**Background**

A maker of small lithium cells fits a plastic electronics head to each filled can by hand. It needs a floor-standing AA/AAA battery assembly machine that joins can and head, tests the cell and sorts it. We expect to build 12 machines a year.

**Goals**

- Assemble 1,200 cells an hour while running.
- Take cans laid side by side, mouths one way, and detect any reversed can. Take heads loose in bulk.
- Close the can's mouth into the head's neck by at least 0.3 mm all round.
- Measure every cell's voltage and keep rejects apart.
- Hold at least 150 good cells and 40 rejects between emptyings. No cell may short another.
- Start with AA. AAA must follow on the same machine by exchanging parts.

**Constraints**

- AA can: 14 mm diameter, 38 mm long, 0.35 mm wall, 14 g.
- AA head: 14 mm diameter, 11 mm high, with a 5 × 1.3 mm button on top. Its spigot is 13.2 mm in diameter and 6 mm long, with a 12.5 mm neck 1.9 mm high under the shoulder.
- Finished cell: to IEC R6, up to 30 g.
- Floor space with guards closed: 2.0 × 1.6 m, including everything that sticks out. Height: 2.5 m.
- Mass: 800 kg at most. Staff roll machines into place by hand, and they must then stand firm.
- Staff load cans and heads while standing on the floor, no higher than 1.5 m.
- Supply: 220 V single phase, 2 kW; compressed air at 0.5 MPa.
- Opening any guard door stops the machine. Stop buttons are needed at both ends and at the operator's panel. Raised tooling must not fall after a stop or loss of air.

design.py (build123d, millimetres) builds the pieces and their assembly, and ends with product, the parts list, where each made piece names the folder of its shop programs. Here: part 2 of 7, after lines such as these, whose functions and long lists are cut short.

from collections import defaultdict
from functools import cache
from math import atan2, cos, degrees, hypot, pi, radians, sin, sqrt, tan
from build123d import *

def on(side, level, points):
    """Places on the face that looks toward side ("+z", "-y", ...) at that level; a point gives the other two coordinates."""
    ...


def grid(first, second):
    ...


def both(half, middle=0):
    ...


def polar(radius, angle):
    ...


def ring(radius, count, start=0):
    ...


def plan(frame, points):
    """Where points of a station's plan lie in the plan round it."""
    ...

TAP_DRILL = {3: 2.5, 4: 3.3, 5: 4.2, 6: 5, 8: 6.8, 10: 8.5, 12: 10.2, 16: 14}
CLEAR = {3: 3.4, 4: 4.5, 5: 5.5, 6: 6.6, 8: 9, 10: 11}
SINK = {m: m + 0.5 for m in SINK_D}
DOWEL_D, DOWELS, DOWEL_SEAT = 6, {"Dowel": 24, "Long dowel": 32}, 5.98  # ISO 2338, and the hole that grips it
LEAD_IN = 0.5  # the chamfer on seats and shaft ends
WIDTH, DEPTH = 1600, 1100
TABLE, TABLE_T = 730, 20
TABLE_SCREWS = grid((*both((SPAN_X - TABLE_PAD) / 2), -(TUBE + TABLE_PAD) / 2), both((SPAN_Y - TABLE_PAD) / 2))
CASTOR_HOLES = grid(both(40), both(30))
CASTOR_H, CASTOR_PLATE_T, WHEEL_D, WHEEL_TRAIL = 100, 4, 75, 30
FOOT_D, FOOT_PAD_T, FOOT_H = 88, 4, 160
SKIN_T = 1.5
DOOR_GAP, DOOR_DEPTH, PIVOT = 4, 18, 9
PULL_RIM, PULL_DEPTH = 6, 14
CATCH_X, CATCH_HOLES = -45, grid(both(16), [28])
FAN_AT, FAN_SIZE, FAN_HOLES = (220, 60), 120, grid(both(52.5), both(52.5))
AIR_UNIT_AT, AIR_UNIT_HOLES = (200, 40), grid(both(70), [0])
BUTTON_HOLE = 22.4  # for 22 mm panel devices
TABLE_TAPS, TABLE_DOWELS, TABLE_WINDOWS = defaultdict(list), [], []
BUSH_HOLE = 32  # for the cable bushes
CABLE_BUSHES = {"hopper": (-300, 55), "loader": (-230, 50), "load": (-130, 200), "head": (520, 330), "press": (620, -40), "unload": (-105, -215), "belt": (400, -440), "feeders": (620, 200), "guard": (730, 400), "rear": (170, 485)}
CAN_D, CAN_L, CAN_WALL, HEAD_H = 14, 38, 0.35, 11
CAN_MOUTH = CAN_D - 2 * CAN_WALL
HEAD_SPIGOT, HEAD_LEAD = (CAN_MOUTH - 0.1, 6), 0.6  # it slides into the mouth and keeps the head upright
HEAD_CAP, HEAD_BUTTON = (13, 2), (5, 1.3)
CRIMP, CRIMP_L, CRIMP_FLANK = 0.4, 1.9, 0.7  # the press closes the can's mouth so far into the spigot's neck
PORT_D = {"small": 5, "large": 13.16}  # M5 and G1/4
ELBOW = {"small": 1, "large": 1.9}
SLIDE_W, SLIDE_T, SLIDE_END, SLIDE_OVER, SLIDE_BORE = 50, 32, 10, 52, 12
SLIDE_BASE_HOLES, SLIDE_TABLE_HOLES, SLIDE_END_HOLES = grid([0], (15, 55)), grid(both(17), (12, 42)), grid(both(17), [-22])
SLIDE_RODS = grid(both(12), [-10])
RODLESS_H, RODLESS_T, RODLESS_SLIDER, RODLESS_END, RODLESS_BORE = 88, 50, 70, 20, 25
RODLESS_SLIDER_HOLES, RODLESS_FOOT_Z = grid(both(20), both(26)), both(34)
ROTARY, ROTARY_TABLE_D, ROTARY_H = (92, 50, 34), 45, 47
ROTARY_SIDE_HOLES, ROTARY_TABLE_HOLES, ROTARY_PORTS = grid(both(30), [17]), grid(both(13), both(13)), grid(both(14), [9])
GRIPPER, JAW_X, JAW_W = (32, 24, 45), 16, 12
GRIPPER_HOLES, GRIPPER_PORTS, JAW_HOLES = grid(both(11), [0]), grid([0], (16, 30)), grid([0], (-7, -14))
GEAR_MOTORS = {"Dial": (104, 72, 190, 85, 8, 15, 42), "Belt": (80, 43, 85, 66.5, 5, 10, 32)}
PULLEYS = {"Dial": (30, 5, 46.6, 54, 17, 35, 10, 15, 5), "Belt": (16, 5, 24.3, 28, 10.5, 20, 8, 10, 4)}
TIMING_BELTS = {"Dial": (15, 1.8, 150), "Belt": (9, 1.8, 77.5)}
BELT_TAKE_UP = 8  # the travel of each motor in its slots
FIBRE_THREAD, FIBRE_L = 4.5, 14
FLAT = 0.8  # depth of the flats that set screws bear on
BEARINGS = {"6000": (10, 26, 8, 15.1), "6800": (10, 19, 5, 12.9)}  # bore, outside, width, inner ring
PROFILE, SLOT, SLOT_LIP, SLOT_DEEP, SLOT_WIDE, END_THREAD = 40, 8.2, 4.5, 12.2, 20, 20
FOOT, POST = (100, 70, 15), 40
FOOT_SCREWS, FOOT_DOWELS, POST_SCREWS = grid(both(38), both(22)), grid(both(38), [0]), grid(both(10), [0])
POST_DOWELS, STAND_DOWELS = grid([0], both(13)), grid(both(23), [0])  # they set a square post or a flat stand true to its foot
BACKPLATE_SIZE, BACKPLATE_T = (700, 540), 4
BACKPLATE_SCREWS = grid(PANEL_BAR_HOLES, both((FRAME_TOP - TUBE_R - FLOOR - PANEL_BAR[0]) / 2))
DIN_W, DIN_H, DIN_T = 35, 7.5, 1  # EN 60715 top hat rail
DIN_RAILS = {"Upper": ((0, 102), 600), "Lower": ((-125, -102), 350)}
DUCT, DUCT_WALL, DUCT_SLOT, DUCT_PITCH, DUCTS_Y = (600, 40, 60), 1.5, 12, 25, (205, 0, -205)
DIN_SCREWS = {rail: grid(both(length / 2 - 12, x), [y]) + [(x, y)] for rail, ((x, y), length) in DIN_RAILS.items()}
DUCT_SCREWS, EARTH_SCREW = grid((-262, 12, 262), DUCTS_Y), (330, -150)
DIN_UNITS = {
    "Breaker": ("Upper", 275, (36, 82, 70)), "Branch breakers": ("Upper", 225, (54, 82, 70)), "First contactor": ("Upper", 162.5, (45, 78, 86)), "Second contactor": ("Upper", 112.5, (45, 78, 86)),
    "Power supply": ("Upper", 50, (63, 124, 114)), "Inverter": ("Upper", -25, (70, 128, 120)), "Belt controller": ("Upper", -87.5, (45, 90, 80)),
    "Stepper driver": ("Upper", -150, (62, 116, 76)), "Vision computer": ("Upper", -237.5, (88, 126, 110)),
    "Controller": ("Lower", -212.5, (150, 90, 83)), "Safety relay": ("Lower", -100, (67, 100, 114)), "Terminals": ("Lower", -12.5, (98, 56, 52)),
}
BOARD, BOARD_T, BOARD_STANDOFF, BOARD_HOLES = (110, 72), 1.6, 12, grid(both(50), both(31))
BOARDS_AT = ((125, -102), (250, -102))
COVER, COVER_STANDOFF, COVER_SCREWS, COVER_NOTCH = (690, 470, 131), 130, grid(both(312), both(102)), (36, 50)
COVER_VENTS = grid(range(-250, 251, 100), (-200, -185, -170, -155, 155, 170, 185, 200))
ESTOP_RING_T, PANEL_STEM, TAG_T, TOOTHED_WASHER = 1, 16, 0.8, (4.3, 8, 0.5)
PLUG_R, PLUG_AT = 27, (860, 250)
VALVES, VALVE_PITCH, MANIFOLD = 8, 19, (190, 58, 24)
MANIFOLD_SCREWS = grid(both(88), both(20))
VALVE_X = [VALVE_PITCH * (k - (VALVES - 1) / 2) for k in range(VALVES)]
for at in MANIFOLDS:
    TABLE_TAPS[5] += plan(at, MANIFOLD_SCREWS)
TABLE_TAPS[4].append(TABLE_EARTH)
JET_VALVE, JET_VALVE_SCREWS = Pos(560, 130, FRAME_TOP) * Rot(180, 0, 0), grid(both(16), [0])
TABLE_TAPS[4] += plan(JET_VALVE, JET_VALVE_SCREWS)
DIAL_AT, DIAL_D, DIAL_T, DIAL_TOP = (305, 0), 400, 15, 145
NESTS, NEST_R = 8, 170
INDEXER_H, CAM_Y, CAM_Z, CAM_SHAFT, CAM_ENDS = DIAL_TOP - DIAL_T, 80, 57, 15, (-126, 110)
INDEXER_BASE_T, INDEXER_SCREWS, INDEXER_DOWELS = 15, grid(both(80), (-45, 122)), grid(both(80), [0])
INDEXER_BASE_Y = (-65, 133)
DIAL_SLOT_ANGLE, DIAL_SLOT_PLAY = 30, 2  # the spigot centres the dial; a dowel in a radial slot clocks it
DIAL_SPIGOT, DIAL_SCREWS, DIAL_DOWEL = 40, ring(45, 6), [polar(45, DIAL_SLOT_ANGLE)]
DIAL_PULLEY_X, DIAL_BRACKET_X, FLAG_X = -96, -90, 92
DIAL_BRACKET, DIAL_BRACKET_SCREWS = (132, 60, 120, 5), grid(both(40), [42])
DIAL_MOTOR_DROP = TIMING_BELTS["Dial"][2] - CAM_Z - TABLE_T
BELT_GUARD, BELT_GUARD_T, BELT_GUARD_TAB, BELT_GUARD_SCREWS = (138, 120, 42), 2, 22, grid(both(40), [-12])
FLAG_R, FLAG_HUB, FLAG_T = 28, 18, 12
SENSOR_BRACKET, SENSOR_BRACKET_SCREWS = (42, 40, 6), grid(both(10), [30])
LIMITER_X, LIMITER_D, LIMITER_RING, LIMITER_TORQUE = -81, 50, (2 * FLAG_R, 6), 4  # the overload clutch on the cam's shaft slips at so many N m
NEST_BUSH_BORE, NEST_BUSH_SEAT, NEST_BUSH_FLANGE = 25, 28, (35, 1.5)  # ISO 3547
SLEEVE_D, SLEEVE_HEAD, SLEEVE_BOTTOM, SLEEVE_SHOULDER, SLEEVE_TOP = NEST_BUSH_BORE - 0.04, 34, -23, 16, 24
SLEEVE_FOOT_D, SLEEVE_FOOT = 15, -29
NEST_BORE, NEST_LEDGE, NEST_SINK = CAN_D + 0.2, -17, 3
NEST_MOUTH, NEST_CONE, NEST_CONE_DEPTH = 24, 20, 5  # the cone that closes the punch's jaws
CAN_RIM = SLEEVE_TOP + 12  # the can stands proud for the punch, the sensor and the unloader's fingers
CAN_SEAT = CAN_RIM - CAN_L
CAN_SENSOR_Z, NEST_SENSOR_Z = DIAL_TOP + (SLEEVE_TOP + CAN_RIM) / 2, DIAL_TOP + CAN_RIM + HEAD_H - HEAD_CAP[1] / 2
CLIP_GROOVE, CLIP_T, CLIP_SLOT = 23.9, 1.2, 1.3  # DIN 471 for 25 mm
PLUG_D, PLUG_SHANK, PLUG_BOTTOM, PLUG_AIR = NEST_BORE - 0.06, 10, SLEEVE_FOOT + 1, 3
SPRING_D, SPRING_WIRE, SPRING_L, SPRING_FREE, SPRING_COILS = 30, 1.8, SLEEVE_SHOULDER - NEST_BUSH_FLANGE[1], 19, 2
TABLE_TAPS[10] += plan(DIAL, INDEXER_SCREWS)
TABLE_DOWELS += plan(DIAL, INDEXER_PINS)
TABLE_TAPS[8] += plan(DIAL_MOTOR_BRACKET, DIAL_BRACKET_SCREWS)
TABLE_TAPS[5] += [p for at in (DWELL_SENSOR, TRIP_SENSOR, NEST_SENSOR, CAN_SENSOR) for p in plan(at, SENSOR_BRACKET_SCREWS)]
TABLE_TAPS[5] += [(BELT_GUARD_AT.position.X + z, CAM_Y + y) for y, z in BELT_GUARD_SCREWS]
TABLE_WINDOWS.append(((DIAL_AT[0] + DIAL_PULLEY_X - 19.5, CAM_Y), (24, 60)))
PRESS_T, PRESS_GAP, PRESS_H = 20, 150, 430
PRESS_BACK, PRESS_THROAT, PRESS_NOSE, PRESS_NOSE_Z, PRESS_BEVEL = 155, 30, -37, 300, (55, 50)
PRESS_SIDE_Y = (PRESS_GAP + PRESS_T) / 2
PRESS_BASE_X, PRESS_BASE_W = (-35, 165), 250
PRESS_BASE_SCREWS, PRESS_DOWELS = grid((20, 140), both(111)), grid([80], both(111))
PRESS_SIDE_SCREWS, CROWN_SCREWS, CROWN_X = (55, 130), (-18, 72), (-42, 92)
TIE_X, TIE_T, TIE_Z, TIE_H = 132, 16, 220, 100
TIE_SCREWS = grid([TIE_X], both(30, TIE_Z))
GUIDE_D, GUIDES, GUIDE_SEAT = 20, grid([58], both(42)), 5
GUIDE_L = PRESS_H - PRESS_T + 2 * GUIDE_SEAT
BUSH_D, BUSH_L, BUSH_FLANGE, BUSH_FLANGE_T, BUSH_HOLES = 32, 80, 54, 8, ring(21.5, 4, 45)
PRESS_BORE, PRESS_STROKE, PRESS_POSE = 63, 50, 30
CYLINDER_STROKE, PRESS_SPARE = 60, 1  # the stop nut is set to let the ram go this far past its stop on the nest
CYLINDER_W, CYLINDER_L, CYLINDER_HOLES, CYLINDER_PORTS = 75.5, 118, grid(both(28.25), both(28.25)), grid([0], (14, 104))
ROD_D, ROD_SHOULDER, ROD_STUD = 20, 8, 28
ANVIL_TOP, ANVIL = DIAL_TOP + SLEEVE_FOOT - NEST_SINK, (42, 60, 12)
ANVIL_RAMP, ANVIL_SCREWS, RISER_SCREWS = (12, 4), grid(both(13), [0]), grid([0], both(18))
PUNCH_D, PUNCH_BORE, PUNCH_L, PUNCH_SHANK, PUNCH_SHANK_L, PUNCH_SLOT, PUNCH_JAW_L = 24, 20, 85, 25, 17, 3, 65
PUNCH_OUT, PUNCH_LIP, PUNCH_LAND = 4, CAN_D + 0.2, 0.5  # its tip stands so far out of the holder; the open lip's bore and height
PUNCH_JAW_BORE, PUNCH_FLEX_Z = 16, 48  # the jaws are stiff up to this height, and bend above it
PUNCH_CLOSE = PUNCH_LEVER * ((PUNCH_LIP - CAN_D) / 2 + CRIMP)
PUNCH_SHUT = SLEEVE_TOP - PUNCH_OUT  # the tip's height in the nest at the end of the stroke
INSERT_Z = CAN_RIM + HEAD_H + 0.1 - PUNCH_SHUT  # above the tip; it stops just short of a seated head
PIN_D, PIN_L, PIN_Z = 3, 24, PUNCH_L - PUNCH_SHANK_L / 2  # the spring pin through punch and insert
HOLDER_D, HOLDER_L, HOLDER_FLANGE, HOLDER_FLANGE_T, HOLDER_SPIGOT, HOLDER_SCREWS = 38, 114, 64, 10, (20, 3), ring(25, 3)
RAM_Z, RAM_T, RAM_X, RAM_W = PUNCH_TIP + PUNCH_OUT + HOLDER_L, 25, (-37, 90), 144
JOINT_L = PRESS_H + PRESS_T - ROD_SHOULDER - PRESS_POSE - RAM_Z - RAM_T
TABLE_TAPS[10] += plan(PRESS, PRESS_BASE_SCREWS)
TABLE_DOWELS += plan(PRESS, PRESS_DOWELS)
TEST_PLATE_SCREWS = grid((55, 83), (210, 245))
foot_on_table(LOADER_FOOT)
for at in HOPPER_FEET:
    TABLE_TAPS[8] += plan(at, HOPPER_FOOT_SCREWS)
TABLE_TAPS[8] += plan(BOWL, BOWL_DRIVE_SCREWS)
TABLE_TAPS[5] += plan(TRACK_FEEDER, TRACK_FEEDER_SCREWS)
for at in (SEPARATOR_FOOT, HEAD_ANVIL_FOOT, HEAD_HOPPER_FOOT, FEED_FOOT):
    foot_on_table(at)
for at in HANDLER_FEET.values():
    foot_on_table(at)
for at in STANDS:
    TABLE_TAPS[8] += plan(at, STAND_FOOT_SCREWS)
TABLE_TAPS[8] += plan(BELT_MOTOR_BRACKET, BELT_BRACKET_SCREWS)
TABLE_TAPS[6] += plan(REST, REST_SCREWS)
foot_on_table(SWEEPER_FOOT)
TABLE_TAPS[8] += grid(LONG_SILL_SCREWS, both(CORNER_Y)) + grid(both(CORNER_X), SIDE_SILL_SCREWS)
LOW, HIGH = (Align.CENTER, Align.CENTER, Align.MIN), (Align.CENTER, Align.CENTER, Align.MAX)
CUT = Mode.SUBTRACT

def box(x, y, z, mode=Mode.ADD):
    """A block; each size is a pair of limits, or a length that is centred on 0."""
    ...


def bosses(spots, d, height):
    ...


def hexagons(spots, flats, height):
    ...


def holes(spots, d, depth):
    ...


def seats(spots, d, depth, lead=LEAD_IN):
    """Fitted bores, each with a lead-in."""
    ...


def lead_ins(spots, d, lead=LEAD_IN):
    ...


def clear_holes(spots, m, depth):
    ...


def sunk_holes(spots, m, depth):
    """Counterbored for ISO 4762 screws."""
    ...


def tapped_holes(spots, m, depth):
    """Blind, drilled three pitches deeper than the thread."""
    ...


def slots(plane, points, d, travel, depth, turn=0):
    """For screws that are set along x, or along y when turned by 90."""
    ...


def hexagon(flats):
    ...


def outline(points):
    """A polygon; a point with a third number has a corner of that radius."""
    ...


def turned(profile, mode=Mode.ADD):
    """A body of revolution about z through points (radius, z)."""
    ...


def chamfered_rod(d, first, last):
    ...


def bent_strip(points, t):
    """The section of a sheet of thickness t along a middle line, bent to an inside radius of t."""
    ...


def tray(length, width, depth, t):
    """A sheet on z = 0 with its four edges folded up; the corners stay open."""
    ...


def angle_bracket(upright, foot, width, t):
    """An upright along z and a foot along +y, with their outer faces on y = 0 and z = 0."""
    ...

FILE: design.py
@cache
def make_pull(size, sheet):
    """A recessed pull with a bright rim; two sprung barbs catch behind the sheet."""
    width, height = (v - 2 * PULL_RIM for v in size)
    with BuildPart() as pull:
        with BuildSketch():
            RectangleRounded(*size, 4)
        extrude(amount=2.5)
        chamfer(pull.edges().group_by(Axis.Z)[-1], 1.5)
        with BuildSketch():
            RectangleRounded(width, height, 2)
        extrude(amount=-PULL_DEPTH)
        for side in (-1, 1):
            extrude(Plane.XZ * outline([(side * width / 2, -sheet), (side * (width / 2 + 0.7), -sheet), (side * width / 2, -sheet - 4)]), 8, both=True)
        with BuildSketch(Plane.XY.offset(2.5)):
            RectangleRounded(width - 3, height - 3, 1.5)
        extrude(amount=-PULL_DEPTH - 1, mode=CUT)
    return pull.part


@cache
def make_pull_cup(size):
    with BuildPart() as cup:
        with BuildSketch(Plane.XY.offset(1.5 - PULL_DEPTH)):
            RectangleRounded(*(v - 2 * PULL_RIM - 3 for v in size), 1.5)
        extrude(amount=PULL_DEPTH)
        with BuildSketch(Plane.XY.offset(1.5)):
            RectangleRounded(*(v - 2 * PULL_RIM - 5 for v in size), 1)
        extrude(amount=1 - PULL_DEPTH, mode=CUT)
    return cup.part


@cache
def make_pivot_screw():
    with BuildPart() as screw:
        turned([(0, -12), (2, -12), (2.5, -11.5), (2.5, -6), (3, -6), (3, 0), (5, 0), (5, 4), (4.5, 4.5), (0, 4.5)])
        extrude(Pos(0, 0, 4.5) * hexagon(3), -2.5, mode=CUT)
    return screw.part


@cache
def make_pivot_spacer():
    with BuildPart() as spacer:
        turned([(3.15, 0), (5, 0), (5, DOOR_GAP), (3.15, DOOR_GAP)])
    return spacer.part


@cache
def make_magnetic_catch():
    with BuildPart() as catch:
        box(46, (20, 35), (0, 8))
        box(22, (20, 35), (0, 22))
        box(22, (SKIN_T, 20), (9, 22))
        clear_holes(on("+z", 8, CATCH_HOLES), 4, 8)
    return catch.part


@cache
def make_levelling_foot():
    with BuildPart() as foot:
        turned([(0, FOOT_PAD_T), (FOOT_D / 2, FOOT_PAD_T), (FOOT_D / 2, 13, 4), (16, 46, 6), (8, 48), (8, FOOT_H - 1), (7, FOOT_H), (0, FOOT_H)])
        hexagons(on("+z", 50, [(0, 0)]), 24, 12)
    return foot.part


@cache
def make_foot_rubber():
    with BuildPart() as rubber:
        Cylinder(FOOT_D / 2 - 2, FOOT_PAD_T, align=LOW)
    return rubber.part


@cache
def make_castor_fork():
    axle = (-WHEEL_TRAIL, WHEEL_D / 2 - CASTOR_H)
    with BuildPart() as fork:
        with BuildSketch():
            RectangleRounded(100, 85, 6)
        extrude(amount=-CASTOR_PLATE_T)
        holes(on("+z", 0, CASTOR_HOLES), 8.4, CASTOR_PLATE_T)
        bosses(on("-z", -CASTOR_PLATE_T, [(0, 0)]), 60, 13)
        cheek = outline([(16, -16), (-24, -16), (axle[0] - 13, axle[1] - 11, 9), (axle[0] + 10, axle[1] - 11, 9)])
        for y in (-18.6, 22.6):
            extrude(Plane.XZ.offset(-y) * cheek, 4)
        bosses(on("+y", -23, [axle]), 12, 46)
    return fork.part


@cache
def make_castor_wheel():
    with BuildPart() as wheel:
        r = WHEEL_D / 2
        half = [(6.1, 18.4), (12, 18.4), (14, 10), (27, 10), (29, 17.5), (r, 17.5, 5)]
        turned(half + [(p[0], -p[1], *p[2:]) for p in half[::-1]])
    return wheel.part


# ==== The work


@cache
def make_can(closed):
    """The four jaws leave narrow ribs between them; the closed mouth is drawn round."""
    r, floor = CAN_D / 2, CAN_L - HEAD_SPIGOT[1] - 0.2
    mouth = [(r, CAN_L - CRIMP_L - CRIMP_FLANK), (r - CRIMP, CAN_L - CRIMP_L), (r - CRIMP, CAN_L)] if closed else [(r, CAN_L)]
    with BuildPart() as can:
        turned([(0, 0), (r, 0, 0.6), *mouth, *((x - CAN_WALL, z) for x, z in mouth[::-1]), (r - CAN_WALL, floor), (0, floor)])
    return can.part


@cache
def make_head():
    r, low, neck, top = HEAD_SPIGOT[0] / 2, -HEAD_SPIGOT[1], CAN_MOUTH / 2 - CRIMP, HEAD_H - HEAD_CAP[1]
    with BuildPart() as head:
        turned([(0, low), (r - HEAD_LEAD, low), (r, low + HEAD_LEAD), (r, -CRIMP_L - CRIMP_FLANK), (neck, -CRIMP_L), (neck, 0), (CAN_D / 2, 0), (CAN_D / 2, top, 0.3), (0, top)])
    return head.part


@cache
def make_head_cap():
    with BuildPart() as cap:
        turned([(0, HEAD_H - HEAD_CAP[1]), (HEAD_CAP[0] / 2, HEAD_H - HEAD_CAP[1]), (HEAD_CAP[0] / 2, HEAD_H, 0.6), (0, HEAD_H)])
        bosses(on("+z", HEAD_H, [(0, 0)]), *HEAD_BUTTON)
    return cap.part


# ==== Air units, motors and bearings (bought)


@cache
def make_flow_control(size):
    k = ELBOW[size]
    with BuildPart() as elbow:
        turned([(0, -4 * k), (PORT_D[size] / 2, -4 * k), (PORT_D[size] / 2, 0), (4.5 * k, 0), (4.5 * k, 13 * k), (1.5 * k, 13 * k), (1.5 * k, 16 * k), (3 * k, 16 * k), (3 * k, 19 * k), (0, 19 * k)])
        bosses(on("+x", 0, [(0, 8 * k)]), 8 * k, 15 * k)
        holes(on("+x", 15 * k, [(0, 8 * k)]), 4.2 * k, 6 * k)
    return elbow.part


@cache
def make_slide_body(stroke):
    length = stroke + SLIDE_OVER
    with BuildPart() as body:
        box(SLIDE_W, (-20, 0), (0, length))
        box(14, (-25, -20), (0, length))
        for x in both(SLIDE_W / 2):  # the grooves of the reed switches
            for y in (-6, -14):
                box(both(2.5, x), both(1.6, y), (0, length), CUT)
        holes(on("-z", 0, SLIDE_RODS), 6.1, length - 10)
        holes(on("+z", length, SLIDE_RODS), PORT_D["small"], 5)
        holes(on("+y", 0, SLIDE_BASE_HOLES), 5, 10)
    return body.part


@cache
def make_slide_table(stroke):
    length = stroke + SLIDE_OVER
    with BuildPart() as table:
        box(SLIDE_W, (-SLIDE_T, -20.5), (0, length))
        box(14.1, (-25.05, -20), (0, length), CUT)
        box(SLIDE_W, (-SLIDE_T, -1), (-SLIDE_END, 0))
        bosses(on("+z", 0, SLIDE_RODS), 6, length - 11)
        holes(on("-y", -SLIDE_T, SLIDE_TABLE_HOLES), 4, 9.5)
        holes(on("-z", -SLIDE_END, SLIDE_END_HOLES), 4, SLIDE_END - 0.5)
    return table.part


def rodless_ends(stroke):
    return (-(RODLESS_SLIDER + RODLESS_END) / 2, stroke + (RODLESS_SLIDER + RODLESS_END) / 2)


@cache
def make_rodless_body(stroke):
    first, last = rodless_ends(stroke)
    with BuildPart() as body:
        for x, side in ((first, "-x"), (last, "+x")):
            box(both(RODLESS_END / 2, x), (4 - RODLESS_T, 0), RODLESS_H)
            bosses(on(side, x, [(-37, -12)]), 10, 32)  # shock absorber
        bosses(on("+x", first, [(-RODLESS_T / 2, 0)]), RODLESS_BORE + 3, last - first)
        bosses(on("+x", first, grid([-RODLESS_T / 2], both(23))), 12, last - first)
        box((first, last), (-9, -2), (RODLESS_H / 2, RODLESS_H / 2 + 4))  # switch rail
        sunk_holes(on("-y", 4 - RODLESS_T, grid((first, last), RODLESS_FOOT_Z)), 6, RODLESS_T)
        holes(on("+z", RODLESS_H / 2, grid((first, last), [-RODLESS_T / 2])), PORT_D["small"], 5)
    return body.part


@cache
def make_rodless_slider():
    with BuildPart() as slider:
        box(RODLESS_SLIDER, (-RODLESS_T, -3), RODLESS_H - 2)
        chamfer(slider.edges().filter_by(Axis.X), 2)
        holes(on("+x", RODLESS_SLIDER / 2, [(-RODLESS_T / 2, 0)]), RODLESS_BORE + 3.1, RODLESS_SLIDER)
        holes(on("+x", RODLESS_SLIDER / 2, grid([-RODLESS_T / 2], both(23))), 12.04, RODLESS_SLIDER)
        holes(on("-y", -RODLESS_T, RODLESS_SLIDER_HOLES), 5, 12)
    return slider.part


@cache
def make_rotary_body():
    length, width, high = ROTARY
    with BuildPart() as body:
        box(length, width, (0, high))
        chamfer(body.edges().filter_by(Axis.X), 1.5)
        bosses(on("-x", -length / 2, grid(both(14), [26])), 8, 14)  # screw stops
        holes(on("+z", high, [(0, 0)]), 25.05, high - 4)
        holes(on("+y", width / 2, ROTARY_SIDE_HOLES), 5, 10)
        holes(on("-x", -length / 2, ROTARY_PORTS), PORT_D["small"], 5)
    return body.part


@cache
def make_rotary_table():
    with BuildPart() as table:
        turned([(0, 4.05), (12.5, 4.05), (12.5, ROTARY[2] + 0.1), (ROTARY_TABLE_D / 2, ROTARY[2] + 0.1), (ROTARY_TABLE_D / 2, ROTARY_H), (0, ROTARY_H)])
        holes(on("+z", ROTARY_H, ROTARY_TABLE_HOLES), 4, 10)
    return table.part


@cache
def make_gripper_body():
    width, depth, high = GRIPPER
    with BuildPart() as body:
        box(width, depth, (0, high))
        chamfer(body.edges().filter_by(Axis.Z), 2)
        box(2 * (JAW_X + 4), 16, (0, 11))
        box(60, 10.1, (2.95, 8.05), CUT)
        box(60, 5.1, (0, 3), CUT)
        holes(on("+z", high, GRIPPER_HOLES), 4, 10)
        holes(on("-y", -depth / 2, GRIPPER_PORTS), PORT_D["small"], 5)
    return body.part


@cache
def make_gripper_jaw():
    with BuildPart() as jaw:
        box((4, JAW_X), JAW_W, (-18, -0.1))
        box((4, JAW_X), 5, (-0.1, 3))
        box((4, JAW_X), 10, (3, 8))
        box((-3.5, 4), (0.25, 4.5), (3, 8))  # its rack, and room for the other jaw's
        box((4, 5.2), (-5, 0), (3, 8), CUT)
        holes(on("+x", JAW_X, JAW_HOLES), 3, 8)
    return jaw.part


def motor_holes(kind):
    return grid(both(GEAR_MOTORS[kind][3] / 2), both(GEAR_MOTORS[kind][3] / 2))


def motor_pilot(kind):
    return round(0.4 * GEAR_MOTORS[kind][0])


@cache
def make_gear_motor(kind):
    square, gearhead, length, _, thread, shaft, _ = GEAR_MOTORS[kind]
    with BuildPart() as motor:
        with BuildSketch():
            RectangleRounded(square, square, 5)
        extrude(amount=-gearhead - 10)
        turned([(0, -gearhead - length), (square / 2 - 1, -gearhead - length, 6), (square / 2 - 1, -gearhead), (0, -gearhead)])
        bosses(on("+z", 0, [(0, 0)]), motor_pilot(kind), 3)
        holes(on("+z", 3, [(0, 0)]), shaft + 0.05, 23)
        holes(on("+z", 0, motor_holes(kind)), thread, 2.5 * thread)
    return motor.part


@cache
def make_motor_shaft(kind):
    d, length = GEAR_MOTORS[kind][5:]
    with BuildPart() as shaft:
        turned([(0, -20), (d / 2, -20), (d / 2, length - 0.5), (d / 2 - 0.5, length), (0, length)])
        box((d / 2 - FLAT, d), d, (5, length), CUT)
    return shaft.part


def pulley_screw(kind):
    hub, hub_l = PULLEYS[kind][5:7]
    return on("+x", hub / 2, [(0, hub_l / 2)])


def pulley_middle(kind):
    return PULLEYS[kind][6] + 1 + PULLEYS[kind][4] / 2


def pulley_rim(kind):
    teeth, pitch, outside, flange, width, _, hub_l, *_ = PULLEYS[kind]
    with BuildSketch(mode=Mode.PRIVATE) as section:
        Circle(outside / 2)
        with PolarLocations(outside / 2 - 0.1 * pitch, teeth):
            Circle(0.3 * pitch, mode=CUT)
    extrude(Pos(0, 0, hub_l + 1) * section.sketch, width)
    bosses(on("+z", hub_l, [(0, 0)]) + on("+z", hub_l + 1 + width, [(0, 0)]), flange, 1)


@cache
def make_pulley(kind):
    width, hub, hub_l, bore, screw = PULLEYS[kind][4:]
    with BuildPart() as pulley:
        pulley_rim(kind)
        Cylinder(hub / 2, hub_l, align=LOW)
        holes(on("-z", 0, [(0, 0)]), bore, hub_l + width + 2)
        holes(pulley_screw(kind), screw, hub / 2)
    return pulley.part


@cache
def make_torque_limiter():
    """A ball detent clutch that carries the pulley and engages in one position; it throws its ring out when it slips. Drawn engaged."""
    width, hub, hub_l, bore, screw = PULLEYS["Dial"][4:]
    back, (ring_d, ring_t) = DIAL_PULLEY_X - LIMITER_X, LIMITER_RING
    with BuildPart() as limiter:
        pulley_rim("Dial")
        turned([(0, back), (ring_d / 2, back), (ring_d / 2, back + ring_t), (LIMITER_D / 2, back + ring_t), (LIMITER_D / 2, 0), (hub / 2, 0), (hub / 2, hub_l), (0, hub_l)])
        seats(on("-z", back, [(0, 0)]), bore, hub_l + width + 2 - back)
        holes(pulley_screw("Dial"), screw, hub / 2)
    return limiter.part


def belt_loop(centres, d, t, width):
    """From the wheel at the origin to the one along +x."""
    with BuildSketch(mode=Mode.PRIVATE) as loop:
        SlotCenterToCenter(centres, d + 2 * t)
        SlotCenterToCenter(centres, d, mode=CUT)
    extrude(Pos(centres / 2, 0) * loop.sketch, width / 2, both=True)


@cache
def make_timing_belt(kind):
    width, t, centres = TIMING_BELTS[kind]
    with BuildPart() as belt:
        belt_loop(centres, PULLEYS[kind][2], t, width)
    return belt.part


@cache
def make_inner_ring(size):
    bore, _, width, land = BEARINGS[size]
    with BuildPart() as race:
        turned([(bore / 2, 0), (land / 2, 0), (land / 2, width), (bore / 2, width)])
    return race.part


@cache
def make_outer_ring(size):
    _, outside, width, land = BEARINGS[size]
    r, seal = outside / 2, outside / 2 - (outside - land) / 5
    with BuildPart() as race:
        turned([(land / 2 + 0.05, 0.3), (seal, 0.3), (seal, 0), (r, 0), (r, width), (seal, width), (seal, width - 0.3), (land / 2 + 0.05, width - 0.3)])
    return race.part


@cache
def make_fibre_head():
    with BuildPart() as head:
        turned([(0, -FIBRE_THREAD), (2, -FIBRE_THREAD), (2, 0), (1.5, 0), (1.5, FIBRE_L), (0, FIBRE_L)])
        extrude(hexagon(7), 3)
    return head.part


# ==== Slotted profile
def guard_section():
    a, lip, floor = PROFILE / 2, PROFILE / 2 - SLOT_LIP, PROFILE / 2 - SLOT_DEEP
    half = [(a + 1, SLOT / 2), (lip, SLOT / 2), (lip, SLOT_WIDE / 2), (SLOT_WIDE / 2 + 1.7, SLOT_WIDE / 2), (floor, floor - 1.7)]
    with BuildSketch(mode=Mode.PRIVATE) as sketch:
        RectangleRounded(PROFILE, PROFILE, 2)
        with PolarLocations(0, 4):
            Polygon(*[(x, -y) for x, y in half], *half[::-1], align=None, mode=CUT)
        with GridLocations(30, 30, 2, 2):
            RectangleRounded(5.6, 5.6, 0.8, mode=CUT)
        Circle(TAP_DRILL[8] / 2, mode=CUT)
    return sketch.sketch


def guard_bar(length, end_threads=True):
    """A length of guard profile along x."""
    extrude(Plane.YZ * guard_section(), length / 2, both=True)
    if end_threads:
        holes(on("+x", length / 2, [(0, 0)]) + on("-x", -length / 2, [(0, 0)]), 8, END_THREAD)


@cache
def make_hammer_nut():
    with BuildPart() as nut:
        turned([(2.5, -5), (7, -5), (9.5, -2.5), (9.5, 0), (3.9, 0), (3.9, 2.2), (2.5, 2.2)])
        box(7.8, 20, 20, Mode.INTERSECT)
    return nut.part


# ==== Station feet and posts


@cache
def make_station_foot():
    length, width, t = FOOT
    with BuildPart() as foot:
        with BuildSketch():
            RectangleRounded(length, width, 4)
        extrude(amount=t)
        clear_holes(on("+z", t, FOOT_SCREWS), 8, t)
        seats(on("+z", t, FOOT_DOWELS), DOWEL_D, t)
        seats(on("-z", 0, POST_DOWELS + STAND_DOWELS), DOWEL_SEAT, t)
        sunk_holes(on("-z", 0, POST_SCREWS), 8, t)
    return foot.part


def post_base(dowels):
    tapped_holes(on("-z", 0, POST_SCREWS), 8, 17)
    seats(on("-z", 0, dowels), DOWEL_D, DOWELS["Dowel"] - FOOT[2] + 4)


def square_post(length):
    box(POST, POST, (0, length))
    post_base(POST_DOWELS)


# ==== Controls


@cache
def make_backplate():
    with BuildPart() as plate:
        with BuildSketch():
            RectangleRounded(*BACKPLATE_SIZE, 5)
        extrude(amount=-BACKPLATE_T)
        clear_holes(on("+z", 0, BACKPLATE_SCREWS), 6, BACKPLATE_T)
        holes(on("+z", 0, [*DIN_SCREWS["Upper"], *DIN_SCREWS["Lower"], *DUCT_SCREWS, EARTH_SCREW]), 4, BACKPLATE_T)
        holes(on("+z", 0, [p for at in BOARDS_AT for p in plan(Pos(at), BOARD_HOLES)]), 3, BACKPLATE_T)
        holes(on("+z", 0, COVER_SCREWS), 5, BACKPLATE_T)
    return plate.part


@cache
def make_backplate_cover():
    """It shuts in all mains terminals and comes off only with a key; the looms leave through the notches."""
    (length, _, depth), (notch, deep) = COVER, COVER_NOTCH
    with BuildPart() as cover:
        tray(*COVER, SKIN_T)
        for y in DUCTS_Y:
            box(length, both(notch / 2, y), (depth - deep, depth), CUT)
        slots(Plane.XY.offset(SKIN_T), COVER_VENTS, 5, 75, SKIN_T)
        clear_holes(on("+z", SKIN_T, COVER_SCREWS), 5, SKIN_T)
    return cover.part


@cache
def make_din_rail(kind):
    at, length = DIN_RAILS[kind]
    half = [(13.5, 0), (13.5, DIN_H - DIN_T), (DIN_W / 2, DIN_H - DIN_T), (DIN_W / 2, DIN_H), (12.5, DIN_H), (12.5, DIN_T)]
    with BuildPart() as rail:
        extrude(Plane.YZ * outline(half + [(-y, z) for y, z in half[::-1]]), length / 2, both=True)
        clear_holes(on("+z", DIN_T, plan(Pos(at).inverse(), DIN_SCREWS[kind])), 4, DIN_T)
    return rail.part


@cache
def make_duct():
    length, width, high = DUCT
    with BuildPart() as duct:
        box(length, width, (0, high))
        box(length, width - 2 * DUCT_WALL, (DUCT_WALL, high), CUT)
        with Locations((0, 0, 10)), GridLocations(DUCT_PITCH, 1, length // DUCT_PITCH - 1, 1):
            Box(DUCT_SLOT, width, high, align=LOW, mode=CUT)
        clear_holes(on("+z", DUCT_WALL, [p for p in DUCT_SCREWS if p[1] == 0]), 4, DUCT_WALL)
    return duct.part


@cache
def make_duct_lid():
    length, width, high = DUCT
    with BuildPart() as lid:
        box(length, width + 3, (high - 5, high + 1.5))
        box(length, width, (high - 5, high), CUT)
    return lid.part


@cache
def make_din_unit(name):
    """A case that clips on the rail, with a row of terminal screws on each shoulder."""
    width, height, depth = DIN_UNITS[name][2]
    count = int(width // 12)
    with BuildPart() as case:
        box(width, height, (3, depth - 10))
        box(width, height - 32, (3, depth))
        box(width, DIN_W, (DIN_H - DIN_T, DIN_H), CUT)
        box(width, 27.5, (3, DIN_H), CUT)
        holes(on("+z", depth - 10, grid([12 * (k - (count - 1) / 2) for k in range(count)], both(height / 2 - 8))), 6, 4)
    return case.part


@cache
def make_valve_board():
    with BuildPart() as board:
        box(*BOARD, (0, BOARD_T))
        holes(on("+z", BOARD_T, BOARD_HOLES), 3.2, BOARD_T)
    return board.part


@cache
def make_earth_tag():
    with BuildPart() as tag:
        Cylinder(4.5, TAG_T, align=LOW)
        box(5, (0, 12), (0, TAG_T))
        box(5, (10, 18), (0, 5))
        holes(on("+z", TAG_T, [(0, 0)]), 4.3, TAG_T)
    return tag.part


@cache
def make_toothed_washer():
    bore, outside, t = TOOTHED_WASHER
    with BuildPart() as washer:
        with BuildSketch():
            Circle(outside / 2)
            Circle(bore / 2, mode=CUT)
            with PolarLocations(outside / 2, 8):
                Rectangle(1.6, 1, mode=CUT)
        extrude(amount=t)
    return washer.part


@cache
def make_fan():
    with BuildPart() as fan:
        with BuildSketch():
            RectangleRounded(FAN_SIZE, FAN_SIZE, 5)
            Circle(FAN_SIZE / 2 - 3, mode=CUT)
            Circle(22)
        extrude(amount=25)
        with Locations((0, 0, 1.5)), PolarLocations(0, 2, start_angle=45, angular_range=180):
            Box(FAN_SIZE - 2, 4, 3)
        with Locations((0, 0, 14)), PolarLocations(37, 7):
            Box(36, 24, 1.5, rotation=(40, 0, 0))
        holes(on("-z", 0, FAN_HOLES), 4, 25)
    return fan.part


@cache
def make_panel_head(kind):
    """The part of a 22 mm device that stands before the panel."""
    shapes = {"stop": [(15, 0), (15, 10), (9, 10), (9, 18), (20, 18), (20, 27, 5), (0, 30)], "button": [(15, 0), (15, 11, 1), (12, 11), (12, 10), (0, 10)], "isolator": [(18, 0), (18, 14, 3), (0, 14)]}
    with BuildPart() as head:
        turned([(0, -PANEL_STEM), (11, -PANEL_STEM), (11, 0), *shapes[kind]])
        if kind == "isolator":
            box(10, 44, (14, 30))
    return head.part


@cache
def make_legend_ring():
    with BuildPart() as legend:
        turned([(BUTTON_HOLE / 2, 0), (30, 0), (30, ESTOP_RING_T), (BUTTON_HOLE / 2, ESTOP_RING_T)])
    return legend.part


@cache
def make_contact_block():
    with BuildPart() as block:
        Cylinder(15, 8, align=HIGH)
        box(30, 40, (-44, -8))
        holes(on("+z", 0, [(0, 0)]), 22, PANEL_STEM)
    return block.part


@cache
def make_gland():
    with BuildPart() as gland:
        turned([(5.5, -10), (10, -10), (10, 0), (10, 9), (11.5, 9), (11.5, 26, 5), (5.5, 26)])
        extrude(hexagon(24), 5)
        holes(on("+z", 5, [(0, 0)]), 11, 5)
    return gland.part


@cache
def make_gland_nut():
    with BuildPart() as nut:
        extrude(hexagon(26), -6)
        holes(on("+z", 0, [(0, 0)]), 20, 6)
    return nut.part


@cache
def make_plug():
    with BuildPart() as plug:
        turned([(0, 0), (8, 0), (12, 30), (PLUG_R, 45), (PLUG_R, 95), (22, 95), (22, 130), (19, 130), (19, 100), (0, 100)])
        bosses(on("+z", 100, ring(11, 3)), 5, 26)
    return plug.part


AIR_UNIT_OUT = 36

@cache
def make_air_unit():
    """Shut-off valve, filter-regulator with gauge, pressure switch and two dump valves with soft start, in a row along x."""
    with BuildPart() as air:
        box(160, 30, (0, 10))
        box(170, 44, (10, 60))
        bosses(on("-y", -22, [(-35, AIR_UNIT_OUT)]), 40, 85)  # filter bowl
        bosses(on("+y", 22, grid((-70, -35), [AIR_UNIT_OUT])), 28, 34)  # knobs
        bosses(on("+z", 60, [(-35, 0)]), 40, 16)  # gauge
        for x in (5, 38, 68):
            box(both(12, x), (22, 70), (20, 52))
        bosses(on("+x", -105, [(0, AIR_UNIT_OUT)]), 18, 210)  # push-in fittings, G1/4 to 10 mm
        holes(on("-z", 0, AIR_UNIT_HOLES), 5, 10)
    return air.part


# ==== Table


@cache
def make_table():
    with BuildPart() as table:
        with BuildSketch():
            RectangleRounded(WIDTH, DEPTH, 2)
            for at, size in TABLE_WINDOWS:
                with Locations(at):
                    RectangleRounded(*size, 5, mode=CUT)
        extrude(amount=TABLE_T)
        clear_holes(on("+z", TABLE_T, TABLE_SCREWS), 10, TABLE_T)
        holes(on("+z", TABLE_T, CABLE_BUSHES.values()), BUSH_HOLE, TABLE_T)
        seats(on("+z", TABLE_T, TABLE_DOWELS), DOWEL_SEAT, TABLE_T)
        for m, points in TABLE_TAPS.items():
            holes(on("+z", TABLE_T, points), m, TABLE_T)
    return table.part


@cache
def make_cable_bush(hole, t):
    r = hole / 2
    with BuildPart() as bush:
        turned([(r - 1.5, 2), (r + 2.5, 2, 1), (r + 2.5, 0), (r, 0), (r, -t), (r + 0.6, -t), (r - 0.5, -t - 3), (r - 1.5, -t - 3)])
    return bush.part


@cache
def make_manifold():
    length, width, t = MANIFOLD
    with BuildPart() as manifold:
        box(length, width, (0, t))
        for x in VALVE_X:
            box(both(9, x), (-32, 32), (t, t + 27))
            box(both(8.5, x), (32, 66), (t + 2, t + 36))  # its coil
        bosses(on("+z", t + 27, grid(VALVE_X, both(8))), 11, 12)  # push-in fittings
        bosses(on("+x", -length / 2 - 20, [(0, t / 2)]), 18, length + 40)  # supply in and out
        bosses(on("+x", length / 2, grid(both(18), [t / 2])), 14, 22)  # silencers
        clear_holes(on("+z", t, MANIFOLD_SCREWS), 5, t)
    return manifold.part


@cache
def make_jet_valve():
    with BuildPart() as valve:
        box(44, 18, (0, 22))
        box(20, (-40, -9), (1, 21))  # its coil
        bosses(on("+z", 22, grid(both(6), [0])), 10, 12)  # push-in fittings
        clear_holes(on("+z", 22, JET_VALVE_SCREWS), 4, 22)
    return valve.part


# ==== Dial


@cache
def make_indexer_housing():
    top = INDEXER_H - 18
    with BuildPart() as housing:
        box(140, (-60, 125), (0, top))
        fillet(housing.edges().filter_by(Axis.Z), 10)
        box(180, INDEXER_BASE_Y, (0, INDEXER_BASE_T))
        bosses(on("+z", top, [(0, 0)]), 112, 3.9)
        bosses(on("+x", -77, [(CAM_Y, CAM_Z)]), 66, 154)  # covers of the cam's taper roller bearings
        hexagons(on("+z", top, [(40, 100)]), 14, 3)  # oil filler
        hexagons(on("+y", 125, [(0, 50), (-35, 26)]), 19, 4)  # sight glass and drain
        holes(on("+z", CAM_Z + 20, [(0, 0)]), 92, 40)
        holes(on("+z", top + 4, [(0, 0)]), 50.05, top - 16)
        holes(on("+x", 40.05, [(CAM_Y, CAM_Z)]), 70, 80.1)
        holes(on("+x", 77, [(CAM_Y, CAM_Z)]), CAM_SHAFT + 0.05, 154)
        clear_holes(on("+z", INDEXER_BASE_T, INDEXER_SCREWS), 10, INDEXER_BASE_T)
        seats(on("+z", INDEXER_BASE_T, INDEXER_DOWELS), DOWEL_D, INDEXER_BASE_T)
    return housing.part


@cache
def make_indexer_turret():
    with BuildPart() as turret:
        turned([(0, 20.05), (25, 20.05), (25, CAM_Z - 15), (33, CAM_Z - 15), (33, CAM_Z + 15), (25, CAM_Z + 15), (25, INDEXER_H - 14), (60, INDEXER_H - 14), (60, INDEXER_H),
                (DIAL_SPIGOT / 2 - 0.015, INDEXER_H), (DIAL_SPIGOT / 2 - 0.015, INDEXER_H + 7), (DIAL_SPIGOT / 2 - 1, INDEXER_H + 8), (0, INDEXER_H + 8)])
        bosses([Rot(0, 0, k * 360 / NESTS) * on("+x", 30, [(0, CAM_Z)])[0] for k in range(NESTS)], 16, 14.5)  # cam rollers
        holes(on("+z", INDEXER_H, DIAL_SCREWS), 8, 13)
        holes(on("+z", INDEXER_H, DIAL_DOWEL), DOWEL_D, 12)
    return turret.part


@cache
def make_indexer_cam():
    first, last = CAM_ENDS
    with BuildPart() as cam:
        bosses(on("+x", first, [(0, 0)]), CAM_SHAFT, last - first)
        bosses(on("+x", -40, [(0, 0)]), 68, 80)
        for ends in ((first, DIAL_PULLEY_X + 4), (FLAG_X - 4, last)):
            box(ends, CAM_SHAFT, (CAM_SHAFT / 2 - FLAT, CAM_SHAFT), CUT)
    return cam.part


@cache
def make_dial_motor_bracket():
    """The motor slides down in its slots to tighten the belt."""
    t = DIAL_BRACKET[3]
    with BuildPart() as bracket:
        angle_bracket(*DIAL_BRACKET)
        slots(Plane.XZ, [(0, DIAL_MOTOR_DROP)], motor_pilot("Dial") + 1, BELT_TAKE_UP, t, 90)
        slots(Plane.XZ, plan(Pos(0, DIAL_MOTOR_DROP), motor_holes("Dial")), CLEAR[8], BELT_TAKE_UP, t, 90)
        clear_holes(on("+z", t, DIAL_BRACKET_SCREWS), 8, t)
    return bracket.part


@cache
def make_belt_guard():
    """It shuts in the motor's pulley under the table; x points down."""
    (length, width, depth), t = BELT_GUARD, BELT_GUARD_T
    edge = (width - t) / 2
    with BuildPart() as guard:
        extrude(Plane.XZ * bent_strip([(t / 2, -BELT_GUARD_TAB), (t / 2, t / 2), (length - t / 2, t / 2), (length - t / 2, depth)], t), width / 2 - 2 * t, both=True)
        extrude(Plane.YZ.offset(length / 2) * bent_strip([(-edge, depth), (-edge, t / 2), (edge, t / 2), (edge, depth)], t), length / 2 - 2 * t, both=True)
        clear_holes(on("+x", t, BELT_GUARD_SCREWS), 5, t)
    return guard.part


FLAG_SCREW = on("+x", FLAG_HUB, [(0, FLAG_T / 2)])


@cache
def make_dwell_flag():
    """Its lobe faces the proximity switch through the cam's 90 degrees of dwell."""
    with BuildPart() as flag:
        with BuildSketch() as plan_view:
            Circle(FLAG_R)
            Polygon((0, 0), polar(2 * FLAG_R, -135), polar(2 * FLAG_R, -45), align=None, mode=Mode.INTERSECT)
            Circle(FLAG_HUB)
            fillet([plan_view.vertices().sort_by_distance((*polar(FLAG_HUB, a), 0))[0] for a in (-135, -45)], 5)
        extrude(amount=FLAG_T)
        seats(on("-z", 0, [(0, 0)]), CAM_SHAFT, FLAG_T)
        holes(FLAG_SCREW, 5, FLAG_HUB)
    return flag.part


def sensor_bracket(height, d):
    foot, width, t = SENSOR_BRACKET
    angle_bracket(height + d / 2 + 9, foot, width, t)
    holes(on("-y", 0, [(0, height)]), d, t)
    clear_holes(on("+z", t, SENSOR_BRACKET_SCREWS), 5, t)


@cache
def make_dwell_sensor_bracket():
    with BuildPart() as bracket:
        sensor_bracket(CAM_Z, 12)
    return bracket.part


@cache
def make_nest_sensor_bracket():
    """Its fibre looks for the bright cap of a seated head."""
    with BuildPart() as bracket:
        sensor_bracket(NEST_SENSOR_Z, 4)
    return bracket.part


@cache
def make_can_sensor_bracket():
    """Its fibre must find the nest empty before the load lift goes down, and a can in it afterwards."""
    with BuildPart() as bracket:
        sensor_bracket(CAN_SENSOR_Z, 4)
    return bracket.part


@cache
def make_proximity_switch():
    with BuildPart() as switch:
        turned([(0, -31), (6, -31), (6, 19), (4, 19), (4, 27), (0, 27)])
        extrude(hexagon(17), 4)
    return switch.part


@cache
def make_dial():
    with BuildPart() as dial:
        Cylinder(DIAL_D / 2, DIAL_T, align=HIGH)
        seats(on("-z", -DIAL_T, [(0, 0)]), DIAL_SPIGOT, DIAL_T)
        seats(on("+z", 0, ring(NEST_R, NESTS)), NEST_BUSH_SEAT, DIAL_T)
        slots(Plane.XY, DIAL_DOWEL, DOWEL_D, DIAL_SLOT_PLAY, DIAL_T, DIAL_SLOT_ANGLE)
        chamfer(dial.edges(Select.LAST).group_by(Axis.Z)[-1], LEAD_IN)
        clear_holes(on("+z", 0, DIAL_SCREWS), 8, DIAL_T)
    return dial.part


@cache
def make_nest_bush():
    inside, outside, (flange, t) = NEST_BUSH_BORE / 2, NEST_BUSH_SEAT / 2 + 0.025, NEST_BUSH_FLANGE
    with BuildPart() as bush:
        turned([(inside, t, 0.6), (flange / 2, t), (flange / 2, 0), (outside, 0), (outside, 0.8 - DIAL_T), (outside - 0.3, -DIAL_T), (inside, -DIAL_T)])
    return bush.part


def nest_cone(depth):
    return NEST_MOUTH / 2 - depth * tan(radians(NEST_CONE))


CLIP_Z = -DIAL_T - CLIP_T
NEST_FLOOR = SLEEVE_TOP - NEST_CONE_DEPTH
SLEEVE_OUTSIDE = [(SLEEVE_FOOT_D / 2 - 0.5, SLEEVE_FOOT), (SLEEVE_FOOT_D / 2, SLEEVE_FOOT + 0.5), (SLEEVE_FOOT_D / 2, SLEEVE_BOTTOM - 1), (SLEEVE_FOOT_D / 2 + 1, SLEEVE_BOTTOM),
                  (SLEEVE_D / 2 - 0.5, SLEEVE_BOTTOM), (SLEEVE_D / 2, SLEEVE_BOTTOM + 0.5), (SLEEVE_D / 2, SLEEVE_SHOULDER), (SLEEVE_HEAD / 2, SLEEVE_SHOULDER), (SLEEVE_HEAD / 2, SLEEVE_TOP - 0.5), (SLEEVE_HEAD / 2 - 0.5, SLEEVE_TOP)]
SLEEVE_INSIDE = [(NEST_MOUTH / 2, SLEEVE_TOP), (nest_cone(NEST_CONE_DEPTH), NEST_FLOOR), (NEST_BORE / 2 + 1, NEST_FLOOR), (NEST_BORE / 2, NEST_FLOOR - 1.5),
                 (NEST_BORE / 2, NEST_LEDGE), (PLUG_SHANK / 2 + 0.1, NEST_LEDGE), (PLUG_SHANK / 2 + 0.1, SLEEVE_FOOT)]


@cache
def make_nest_sleeve():
    """Under the press its foot stands on the anvil, so neither the cell nor the indexer takes the ram's force."""
    with BuildPart() as sleeve:
        turned(SLEEVE_OUTSIDE + SLEEVE_INSIDE)
        turned([(CLIP_GROOVE / 2, CLIP_Z), (SLEEVE_D, CLIP_Z), (SLEEVE_D, CLIP_Z + CLIP_SLOT), (CLIP_GROOVE / 2, CLIP_Z + CLIP_SLOT)], CUT)
    return sleeve.part


PLUG_OUTSIDE = [(PLUG_SHANK / 2 - 1, PLUG_BOTTOM), (PLUG_SHANK / 2, PLUG_BOTTOM + 1), (PLUG_SHANK / 2, NEST_LEDGE), (PLUG_D / 2, NEST_LEDGE), (PLUG_D / 2, CAN_SEAT - 0.4), (PLUG_D / 2 - 0.4, CAN_SEAT)]


@cache
def make_nest_plug():
    with BuildPart() as plug:
        turned([*PLUG_OUTSIDE, (PLUG_AIR / 2, CAN_SEAT), (PLUG_AIR / 2, PLUG_BOTTOM)])
    return plug.part


@cache
def make_nest_spring():
    with BuildPart() as spring:
        turned([(SPRING_D / 2 - SPRING_WIRE, 0), (SPRING_D / 2, 0), (SPRING_D / 2, SPRING_L), (SPRING_D / 2 - SPRING_WIRE, SPRING_L)])
    return spring.part


@cache
def make_circlip():
    with BuildPart() as clip:
        with BuildSketch():
            with Locations((0, 0.6)):
                Circle(CLIP_GROOVE / 2 + 2.4)
            with Locations((-4.1, -13.6), (4.1, -13.6)):
                Circle(2.6)
                Circle(1, mode=CUT)
            Circle(CLIP_GROOVE / 2, mode=CUT)
            Rectangle(4.2, 20, align=(Align.CENTER, Align.MAX), mode=CUT)
        extrude(amount=CLIP_T)
    return clip.part


# ==== Press and test head


@cache
def make_press_base():
    with BuildPart() as base:
        box(PRESS_BASE_X, PRESS_BASE_W, (0, PRESS_T))
        fillet(base.edges().filter_by(Axis.Z), 5)
        clear_holes(on("+z", PRESS_T, PRESS_BASE_SCREWS), 10, PRESS_T)
        seats(on("+z", PRESS_T, PRESS_DOWELS), DOWEL_D, PRESS_T)
        seats(on("+z", PRESS_T, GUIDES), GUIDE_D, GUIDE_SEAT)
        sunk_holes(on("-z", 0, grid(PRESS_SIDE_SCREWS, both(PRESS_SIDE_Y))), 10, PRESS_T)
        sunk_holes(on("-z", 0, GUIDES + RISER_SCREWS), 8, PRESS_T)
    return base.part


@cache
def make_press_side():
    across, down = PRESS_BEVEL
    with BuildPart() as side:
        extrude(outline([(PRESS_THROAT, PRESS_T), (PRESS_BACK, PRESS_T), (PRESS_BACK, PRESS_H - down), (PRESS_BACK - across, PRESS_H), (PRESS_NOSE, PRESS_H), (PRESS_NOSE, PRESS_NOSE_Z), (PRESS_THROAT, PRESS_NOSE_Z, 20)]), PRESS_T)
        tapped_holes(on("-y", PRESS_T, grid(PRESS_SIDE_SCREWS, [PRESS_T / 2])) + on("+y", PRESS_H, grid(CROWN_SCREWS, [PRESS_T / 2])), 10, 20)
        clear_holes(on("+z", PRESS_T, TIE_SCREWS), 8, PRESS_T)
        holes(on("+z", PRESS_T, TEST_PLATE_SCREWS), 6, PRESS_T)
    return side.part


@cache
def make_press_tie():
    with BuildPart() as tie:
        box(PRESS_GAP, TIE_H, TIE_T)
        edge = [(z - TIE_Z, 0) for _, z in TIE_SCREWS]
        tapped_holes(on("+x", PRESS_GAP / 2, edge) + on("-x", -PRESS_GAP / 2, edge), 8, 18)
    return tie.part


@cache
def make_press_crown():
    with BuildPart() as crown:
        box(CROWN_X, PRESS_GAP + 2 * PRESS_T, (0, PRESS_T))
        fillet(crown.edges().filter_by(Axis.Z), 3)
        holes(on("+z", PRESS_T, [(0, 0)]), 32, PRESS_T)
        clear_holes(on("+z", PRESS_T, grid(CROWN_SCREWS, both(PRESS_SIDE_Y))), 10, PRESS_T)
        clear_holes(on("+z", PRESS_T, CYLINDER_HOLES + GUIDES), 8, PRESS_T)
        seats(on("-z", 0, GUIDES), GUIDE_D, GUIDE_SEAT)
    return crown.part


@cache
def make_guide_post():
    with BuildPart() as post:
        chamfered_rod(GUIDE_D, 0, GUIDE_L)
        tapped_holes(on("-z", 0, [(0, 0)]) + on("+z", GUIDE_L, [(0, 0)]), 8, 18)
    return post.part


@cache
def make_ram():
    with BuildPart() as ram:
        box(RAM_X, RAM_W, (0, RAM_T))
        fillet(ram.edges().filter_by(Axis.Z), 6)
        seats(on("+z", RAM_T, GUIDES), BUSH_D, RAM_T)
        holes(on("+z", RAM_T, [(0, 0)]), 12, RAM_T)
        holes(on("+z", RAM_T, HOLDER_SCREWS), 6, RAM_T)
        seats(on("-z", 0, [(0, 0)]), HOLDER_SPIGOT[0], HOLDER_SPIGOT[1] + 0.5)
        for guide in GUIDES:
            tapped_holes(on("+z", RAM_T, plan(Pos(guide), BUSH_HOLES)), 5, 12)
    return ram.part


@cache
def make_ball_bush():
    with BuildPart() as bush:
        turned([(GUIDE_D / 2 + 0.02, BUSH_FLANGE_T - BUSH_L), (BUSH_D / 2, BUSH_FLANGE_T - BUSH_L), (BUSH_D / 2, 0), (BUSH_FLANGE / 2, 0), (BUSH_FLANGE / 2, BUSH_FLANGE_T), (GUIDE_D / 2 + 0.02, BUSH_FLANGE_T)])
        lead_ins(on("-z", BUSH_FLANGE_T - BUSH_L, [(0, 0)]), GUIDE_D + 0.04, 1)
        holes(on("+z", BUSH_FLANGE_T, BUSH_HOLES), CLEAR[5], BUSH_FLANGE_T)
        holes(on("+z", BUSH_FLANGE_T, BUSH_HOLES), 9, SINK[5])
    return bush.part


HOLDER_SET_SCREW = on("+y", HOLDER_D / 2, [(0, PIN_Z - PUNCH_OUT)])
HOLDER_OUTSIDE = [(HOLDER_D / 2 - 1, 0), (HOLDER_D / 2, 1), (HOLDER_D / 2, HOLDER_L - HOLDER_FLANGE_T), (HOLDER_FLANGE / 2, HOLDER_L - HOLDER_FLANGE_T), (HOLDER_FLANGE / 2, HOLDER_L),
                  (HOLDER_SPIGOT[0] / 2 - 0.015, HOLDER_L), (HOLDER_SPIGOT[0] / 2 - 0.015, HOLDER_L + HOLDER_SPIGOT[1] - 0.5), (HOLDER_SPIGOT[0] / 2 - 0.5, HOLDER_L + HOLDER_SPIGOT[1])]
HOLDER_INSIDE = [(PUNCH_SHANK / 2, PUNCH_L - PUNCH_OUT), (PUNCH_SHANK / 2, LEAD_IN), (PUNCH_SHANK / 2 + LEAD_IN, 0)]


@cache
def make_punch_holder():
    with BuildPart() as holder:
        turned([*HOLDER_OUTSIDE, (0, HOLDER_L + HOLDER_SPIGOT[1]), (0, PUNCH_L - PUNCH_OUT), *HOLDER_INSIDE])
        clear_holes(on("+z", HOLDER_L, HOLDER_SCREWS), 6, HOLDER_FLANGE_T)
        holes(HOLDER_SET_SCREW, 6, HOLDER_D / 2)
    return holder.part


PUNCH_TIP_R, PUNCH_SHANK_R, LIP_Z = nest_cone(PUNCH_OUT) + PUNCH_CLOSE, PUNCH_SHANK / 2 - 0.015, CAN_RIM - CRIMP_L - PUNCH_SHUT
PUNCH_OUTSIDE = [(PUNCH_TIP_R, 0), (PUNCH_D / 2, (PUNCH_D / 2 - PUNCH_TIP_R) / tan(radians(NEST_CONE))), (PUNCH_D / 2, PUNCH_L - PUNCH_SHANK_L - 1),
                 (PUNCH_SHANK_R, PUNCH_L - PUNCH_SHANK_L), (PUNCH_SHANK_R, PUNCH_L - 1), (PUNCH_SHANK_R - 0.6, PUNCH_L)]
PUNCH_INSIDE = [(PUNCH_BORE / 2 + LEAD_IN, PUNCH_L), (PUNCH_BORE / 2, PUNCH_L - LEAD_IN), (PUNCH_BORE / 2, PUNCH_FLEX_Z + (PUNCH_BORE - PUNCH_JAW_BORE) / 2 * tan(radians(20))), (PUNCH_JAW_BORE / 2, PUNCH_FLEX_Z),
                (PUNCH_JAW_BORE / 2, LIP_Z + PUNCH_LAND + (PUNCH_JAW_BORE - PUNCH_LIP) / 2 * tan(radians(20))), (PUNCH_LIP / 2, LIP_Z + PUNCH_LAND),
                (PUNCH_LIP / 2, LIP_Z), (PUNCH_LIP / 2 + 1, LIP_Z - CRIMP_FLANK / CRIMP), (PUNCH_LIP / 2 + 1, 1), (PUNCH_LIP / 2 + 1.6, 0)]


@cache
def make_punch():
    """The lip passes over the head; in the last 1.7 mm of the stroke the cone drives it into the can's mouth, with about 900 N on the ram."""
    with BuildPart() as punch:
        turned(PUNCH_OUTSIDE + PUNCH_INSIDE)
        for plane in (Plane.XZ, Plane.YZ):
            slots(plane.offset(PUNCH_SHANK), [(0, 0)], PUNCH_SLOT, 2 * PUNCH_JAW_L, 2 * PUNCH_SHANK, 90)
        holes(on("+x", PUNCH_SHANK / 2, [(0, PIN_Z)]), PIN_D, PUNCH_SHANK)
    return punch.part


INSERT_R, INSERT_RECESS = PUNCH_BORE / 2 + 0.03, (HEAD_BUTTON[0] + 1, 3)
INSERT_OUTSIDE = [(CAN_D / 2 - 0.5, INSERT_Z), (CAN_D / 2, INSERT_Z + 0.5), (CAN_D / 2, PUNCH_L - PUNCH_SHANK_L), (INSERT_R - 0.5, PUNCH_L - PUNCH_SHANK_L), (INSERT_R, PUNCH_L - PUNCH_SHANK_L + 1), (INSERT_R, PUNCH_L)]


@cache
def make_punch_insert():
    """It pushes home a head that stands proud, and keeps the punch from shorting the cell."""
    with BuildPart() as insert:
        turned([(0, INSERT_Z), *INSERT_OUTSIDE, (0, PUNCH_L)])
        holes(on("-z", INSERT_Z, [(0, 0)]), *INSERT_RECESS)
        holes(on("+x", PUNCH_SHANK / 2, [(0, PIN_Z)]), PIN_D, PUNCH_SHANK)
    return insert.part


@cache
def make_spring_pin():
    r, end = PIN_D / 2 + 0.02, PIN_L / 2
    with BuildPart() as pin:
        turned([(r - 0.6, -end), (r - 0.2, -end), (r, 0.6 - end), (r, end - 0.6), (r - 0.2, end), (r - 0.6, end)])
        box(0.4, (0, PIN_D), PIN_L, CUT)
    return pin.part


@cache
def make_anvil_riser():
    high = ANVIL_TOP - ANVIL[2] - PRESS_T
    with BuildPart() as riser:
        box(*ANVIL[:2], (0, high))
        tapped_holes(on("-z", 0, RISER_SCREWS), 8, 17)
        tapped_holes(on("+z", high, ANVIL_SCREWS), 5, 12)
    return riser.part


@cache
def make_anvil():
    width, length, t = ANVIL
    with BuildPart() as anvil:
        half = [(length / 2, 0), (length / 2, t - ANVIL_RAMP[1]), (length / 2 - ANVIL_RAMP[0], t)]
        extrude(Plane.YZ * outline(half + [(-y, z) for y, z in half[::-1]]), width / 2, both=True)
        clear_holes(on("+z", t, ANVIL_SCREWS), 5, t)
    return anvil.part


@cache
def make_press_cylinder():
    with BuildPart() as body:
        with BuildSketch():
            RectangleRounded(CYLINDER_W, CYLINDER_W, 7)
            with PolarLocations(CYLINDER_W / 2, 3, start_angle=180, angular_range=270):
                with GridLocations(1, 26, 1, 2):
                    Rectangle(9, 5, mode=CUT)  # grooves of the reed switches
        extrude(amount=CYLINDER_L)
        holes(on("+z", CYLINDER_L, [(0, 0)]), ROD_D + 0.1, CYLINDER_L)
        holes(on("-z", 0, CYLINDER_HOLES) + on("+z", CYLINDER_L, CYLINDER_HOLES), 8, 18)
        holes(on("+y", CYLINDER_W / 2, CYLINDER_PORTS), PORT_D["large"], 9)
    return body.part


@cache
def make_press_rod():
    """The stop nut on its tail limits the stroke to 1 mm past the ram's stop on the nest."""
    nut = CYLINDER_L + PRESS_STROKE + PRESS_SPARE
    with BuildPart() as rod:
        turned([(0, -ROD_SHOULDER - ROD_STUD), (8, -ROD_SHOULDER - ROD_STUD), (8, -ROD_SHOULDER), (ROD_D / 2, -ROD_SHOULDER), (ROD_D / 2, nut), (21, nut), (21, nut + 34, 3), (8, nut + 34), (8, nut + 70), (0, nut + 70)])
        hexagons(on("+z", nut + 34, [(0, 0)]), 25, 11)
    return rod.part


@cache
def make_floating_joint():
    with BuildPart() as coupling:
        turned([(0, -16), (6, -16), (6, 0), (9, 0), (9, 8), (19, 8), (19, 60, 3), (0, 60)])
        extrude(hexagon(22), 8)
        hexagons(on("+z", 60, [(0, 0)]), 24, JOINT_L - 60)
        holes(on("+z", JOINT_L, [(0, 0)]), 16, ROD_STUD + 2)
    return coupling.part
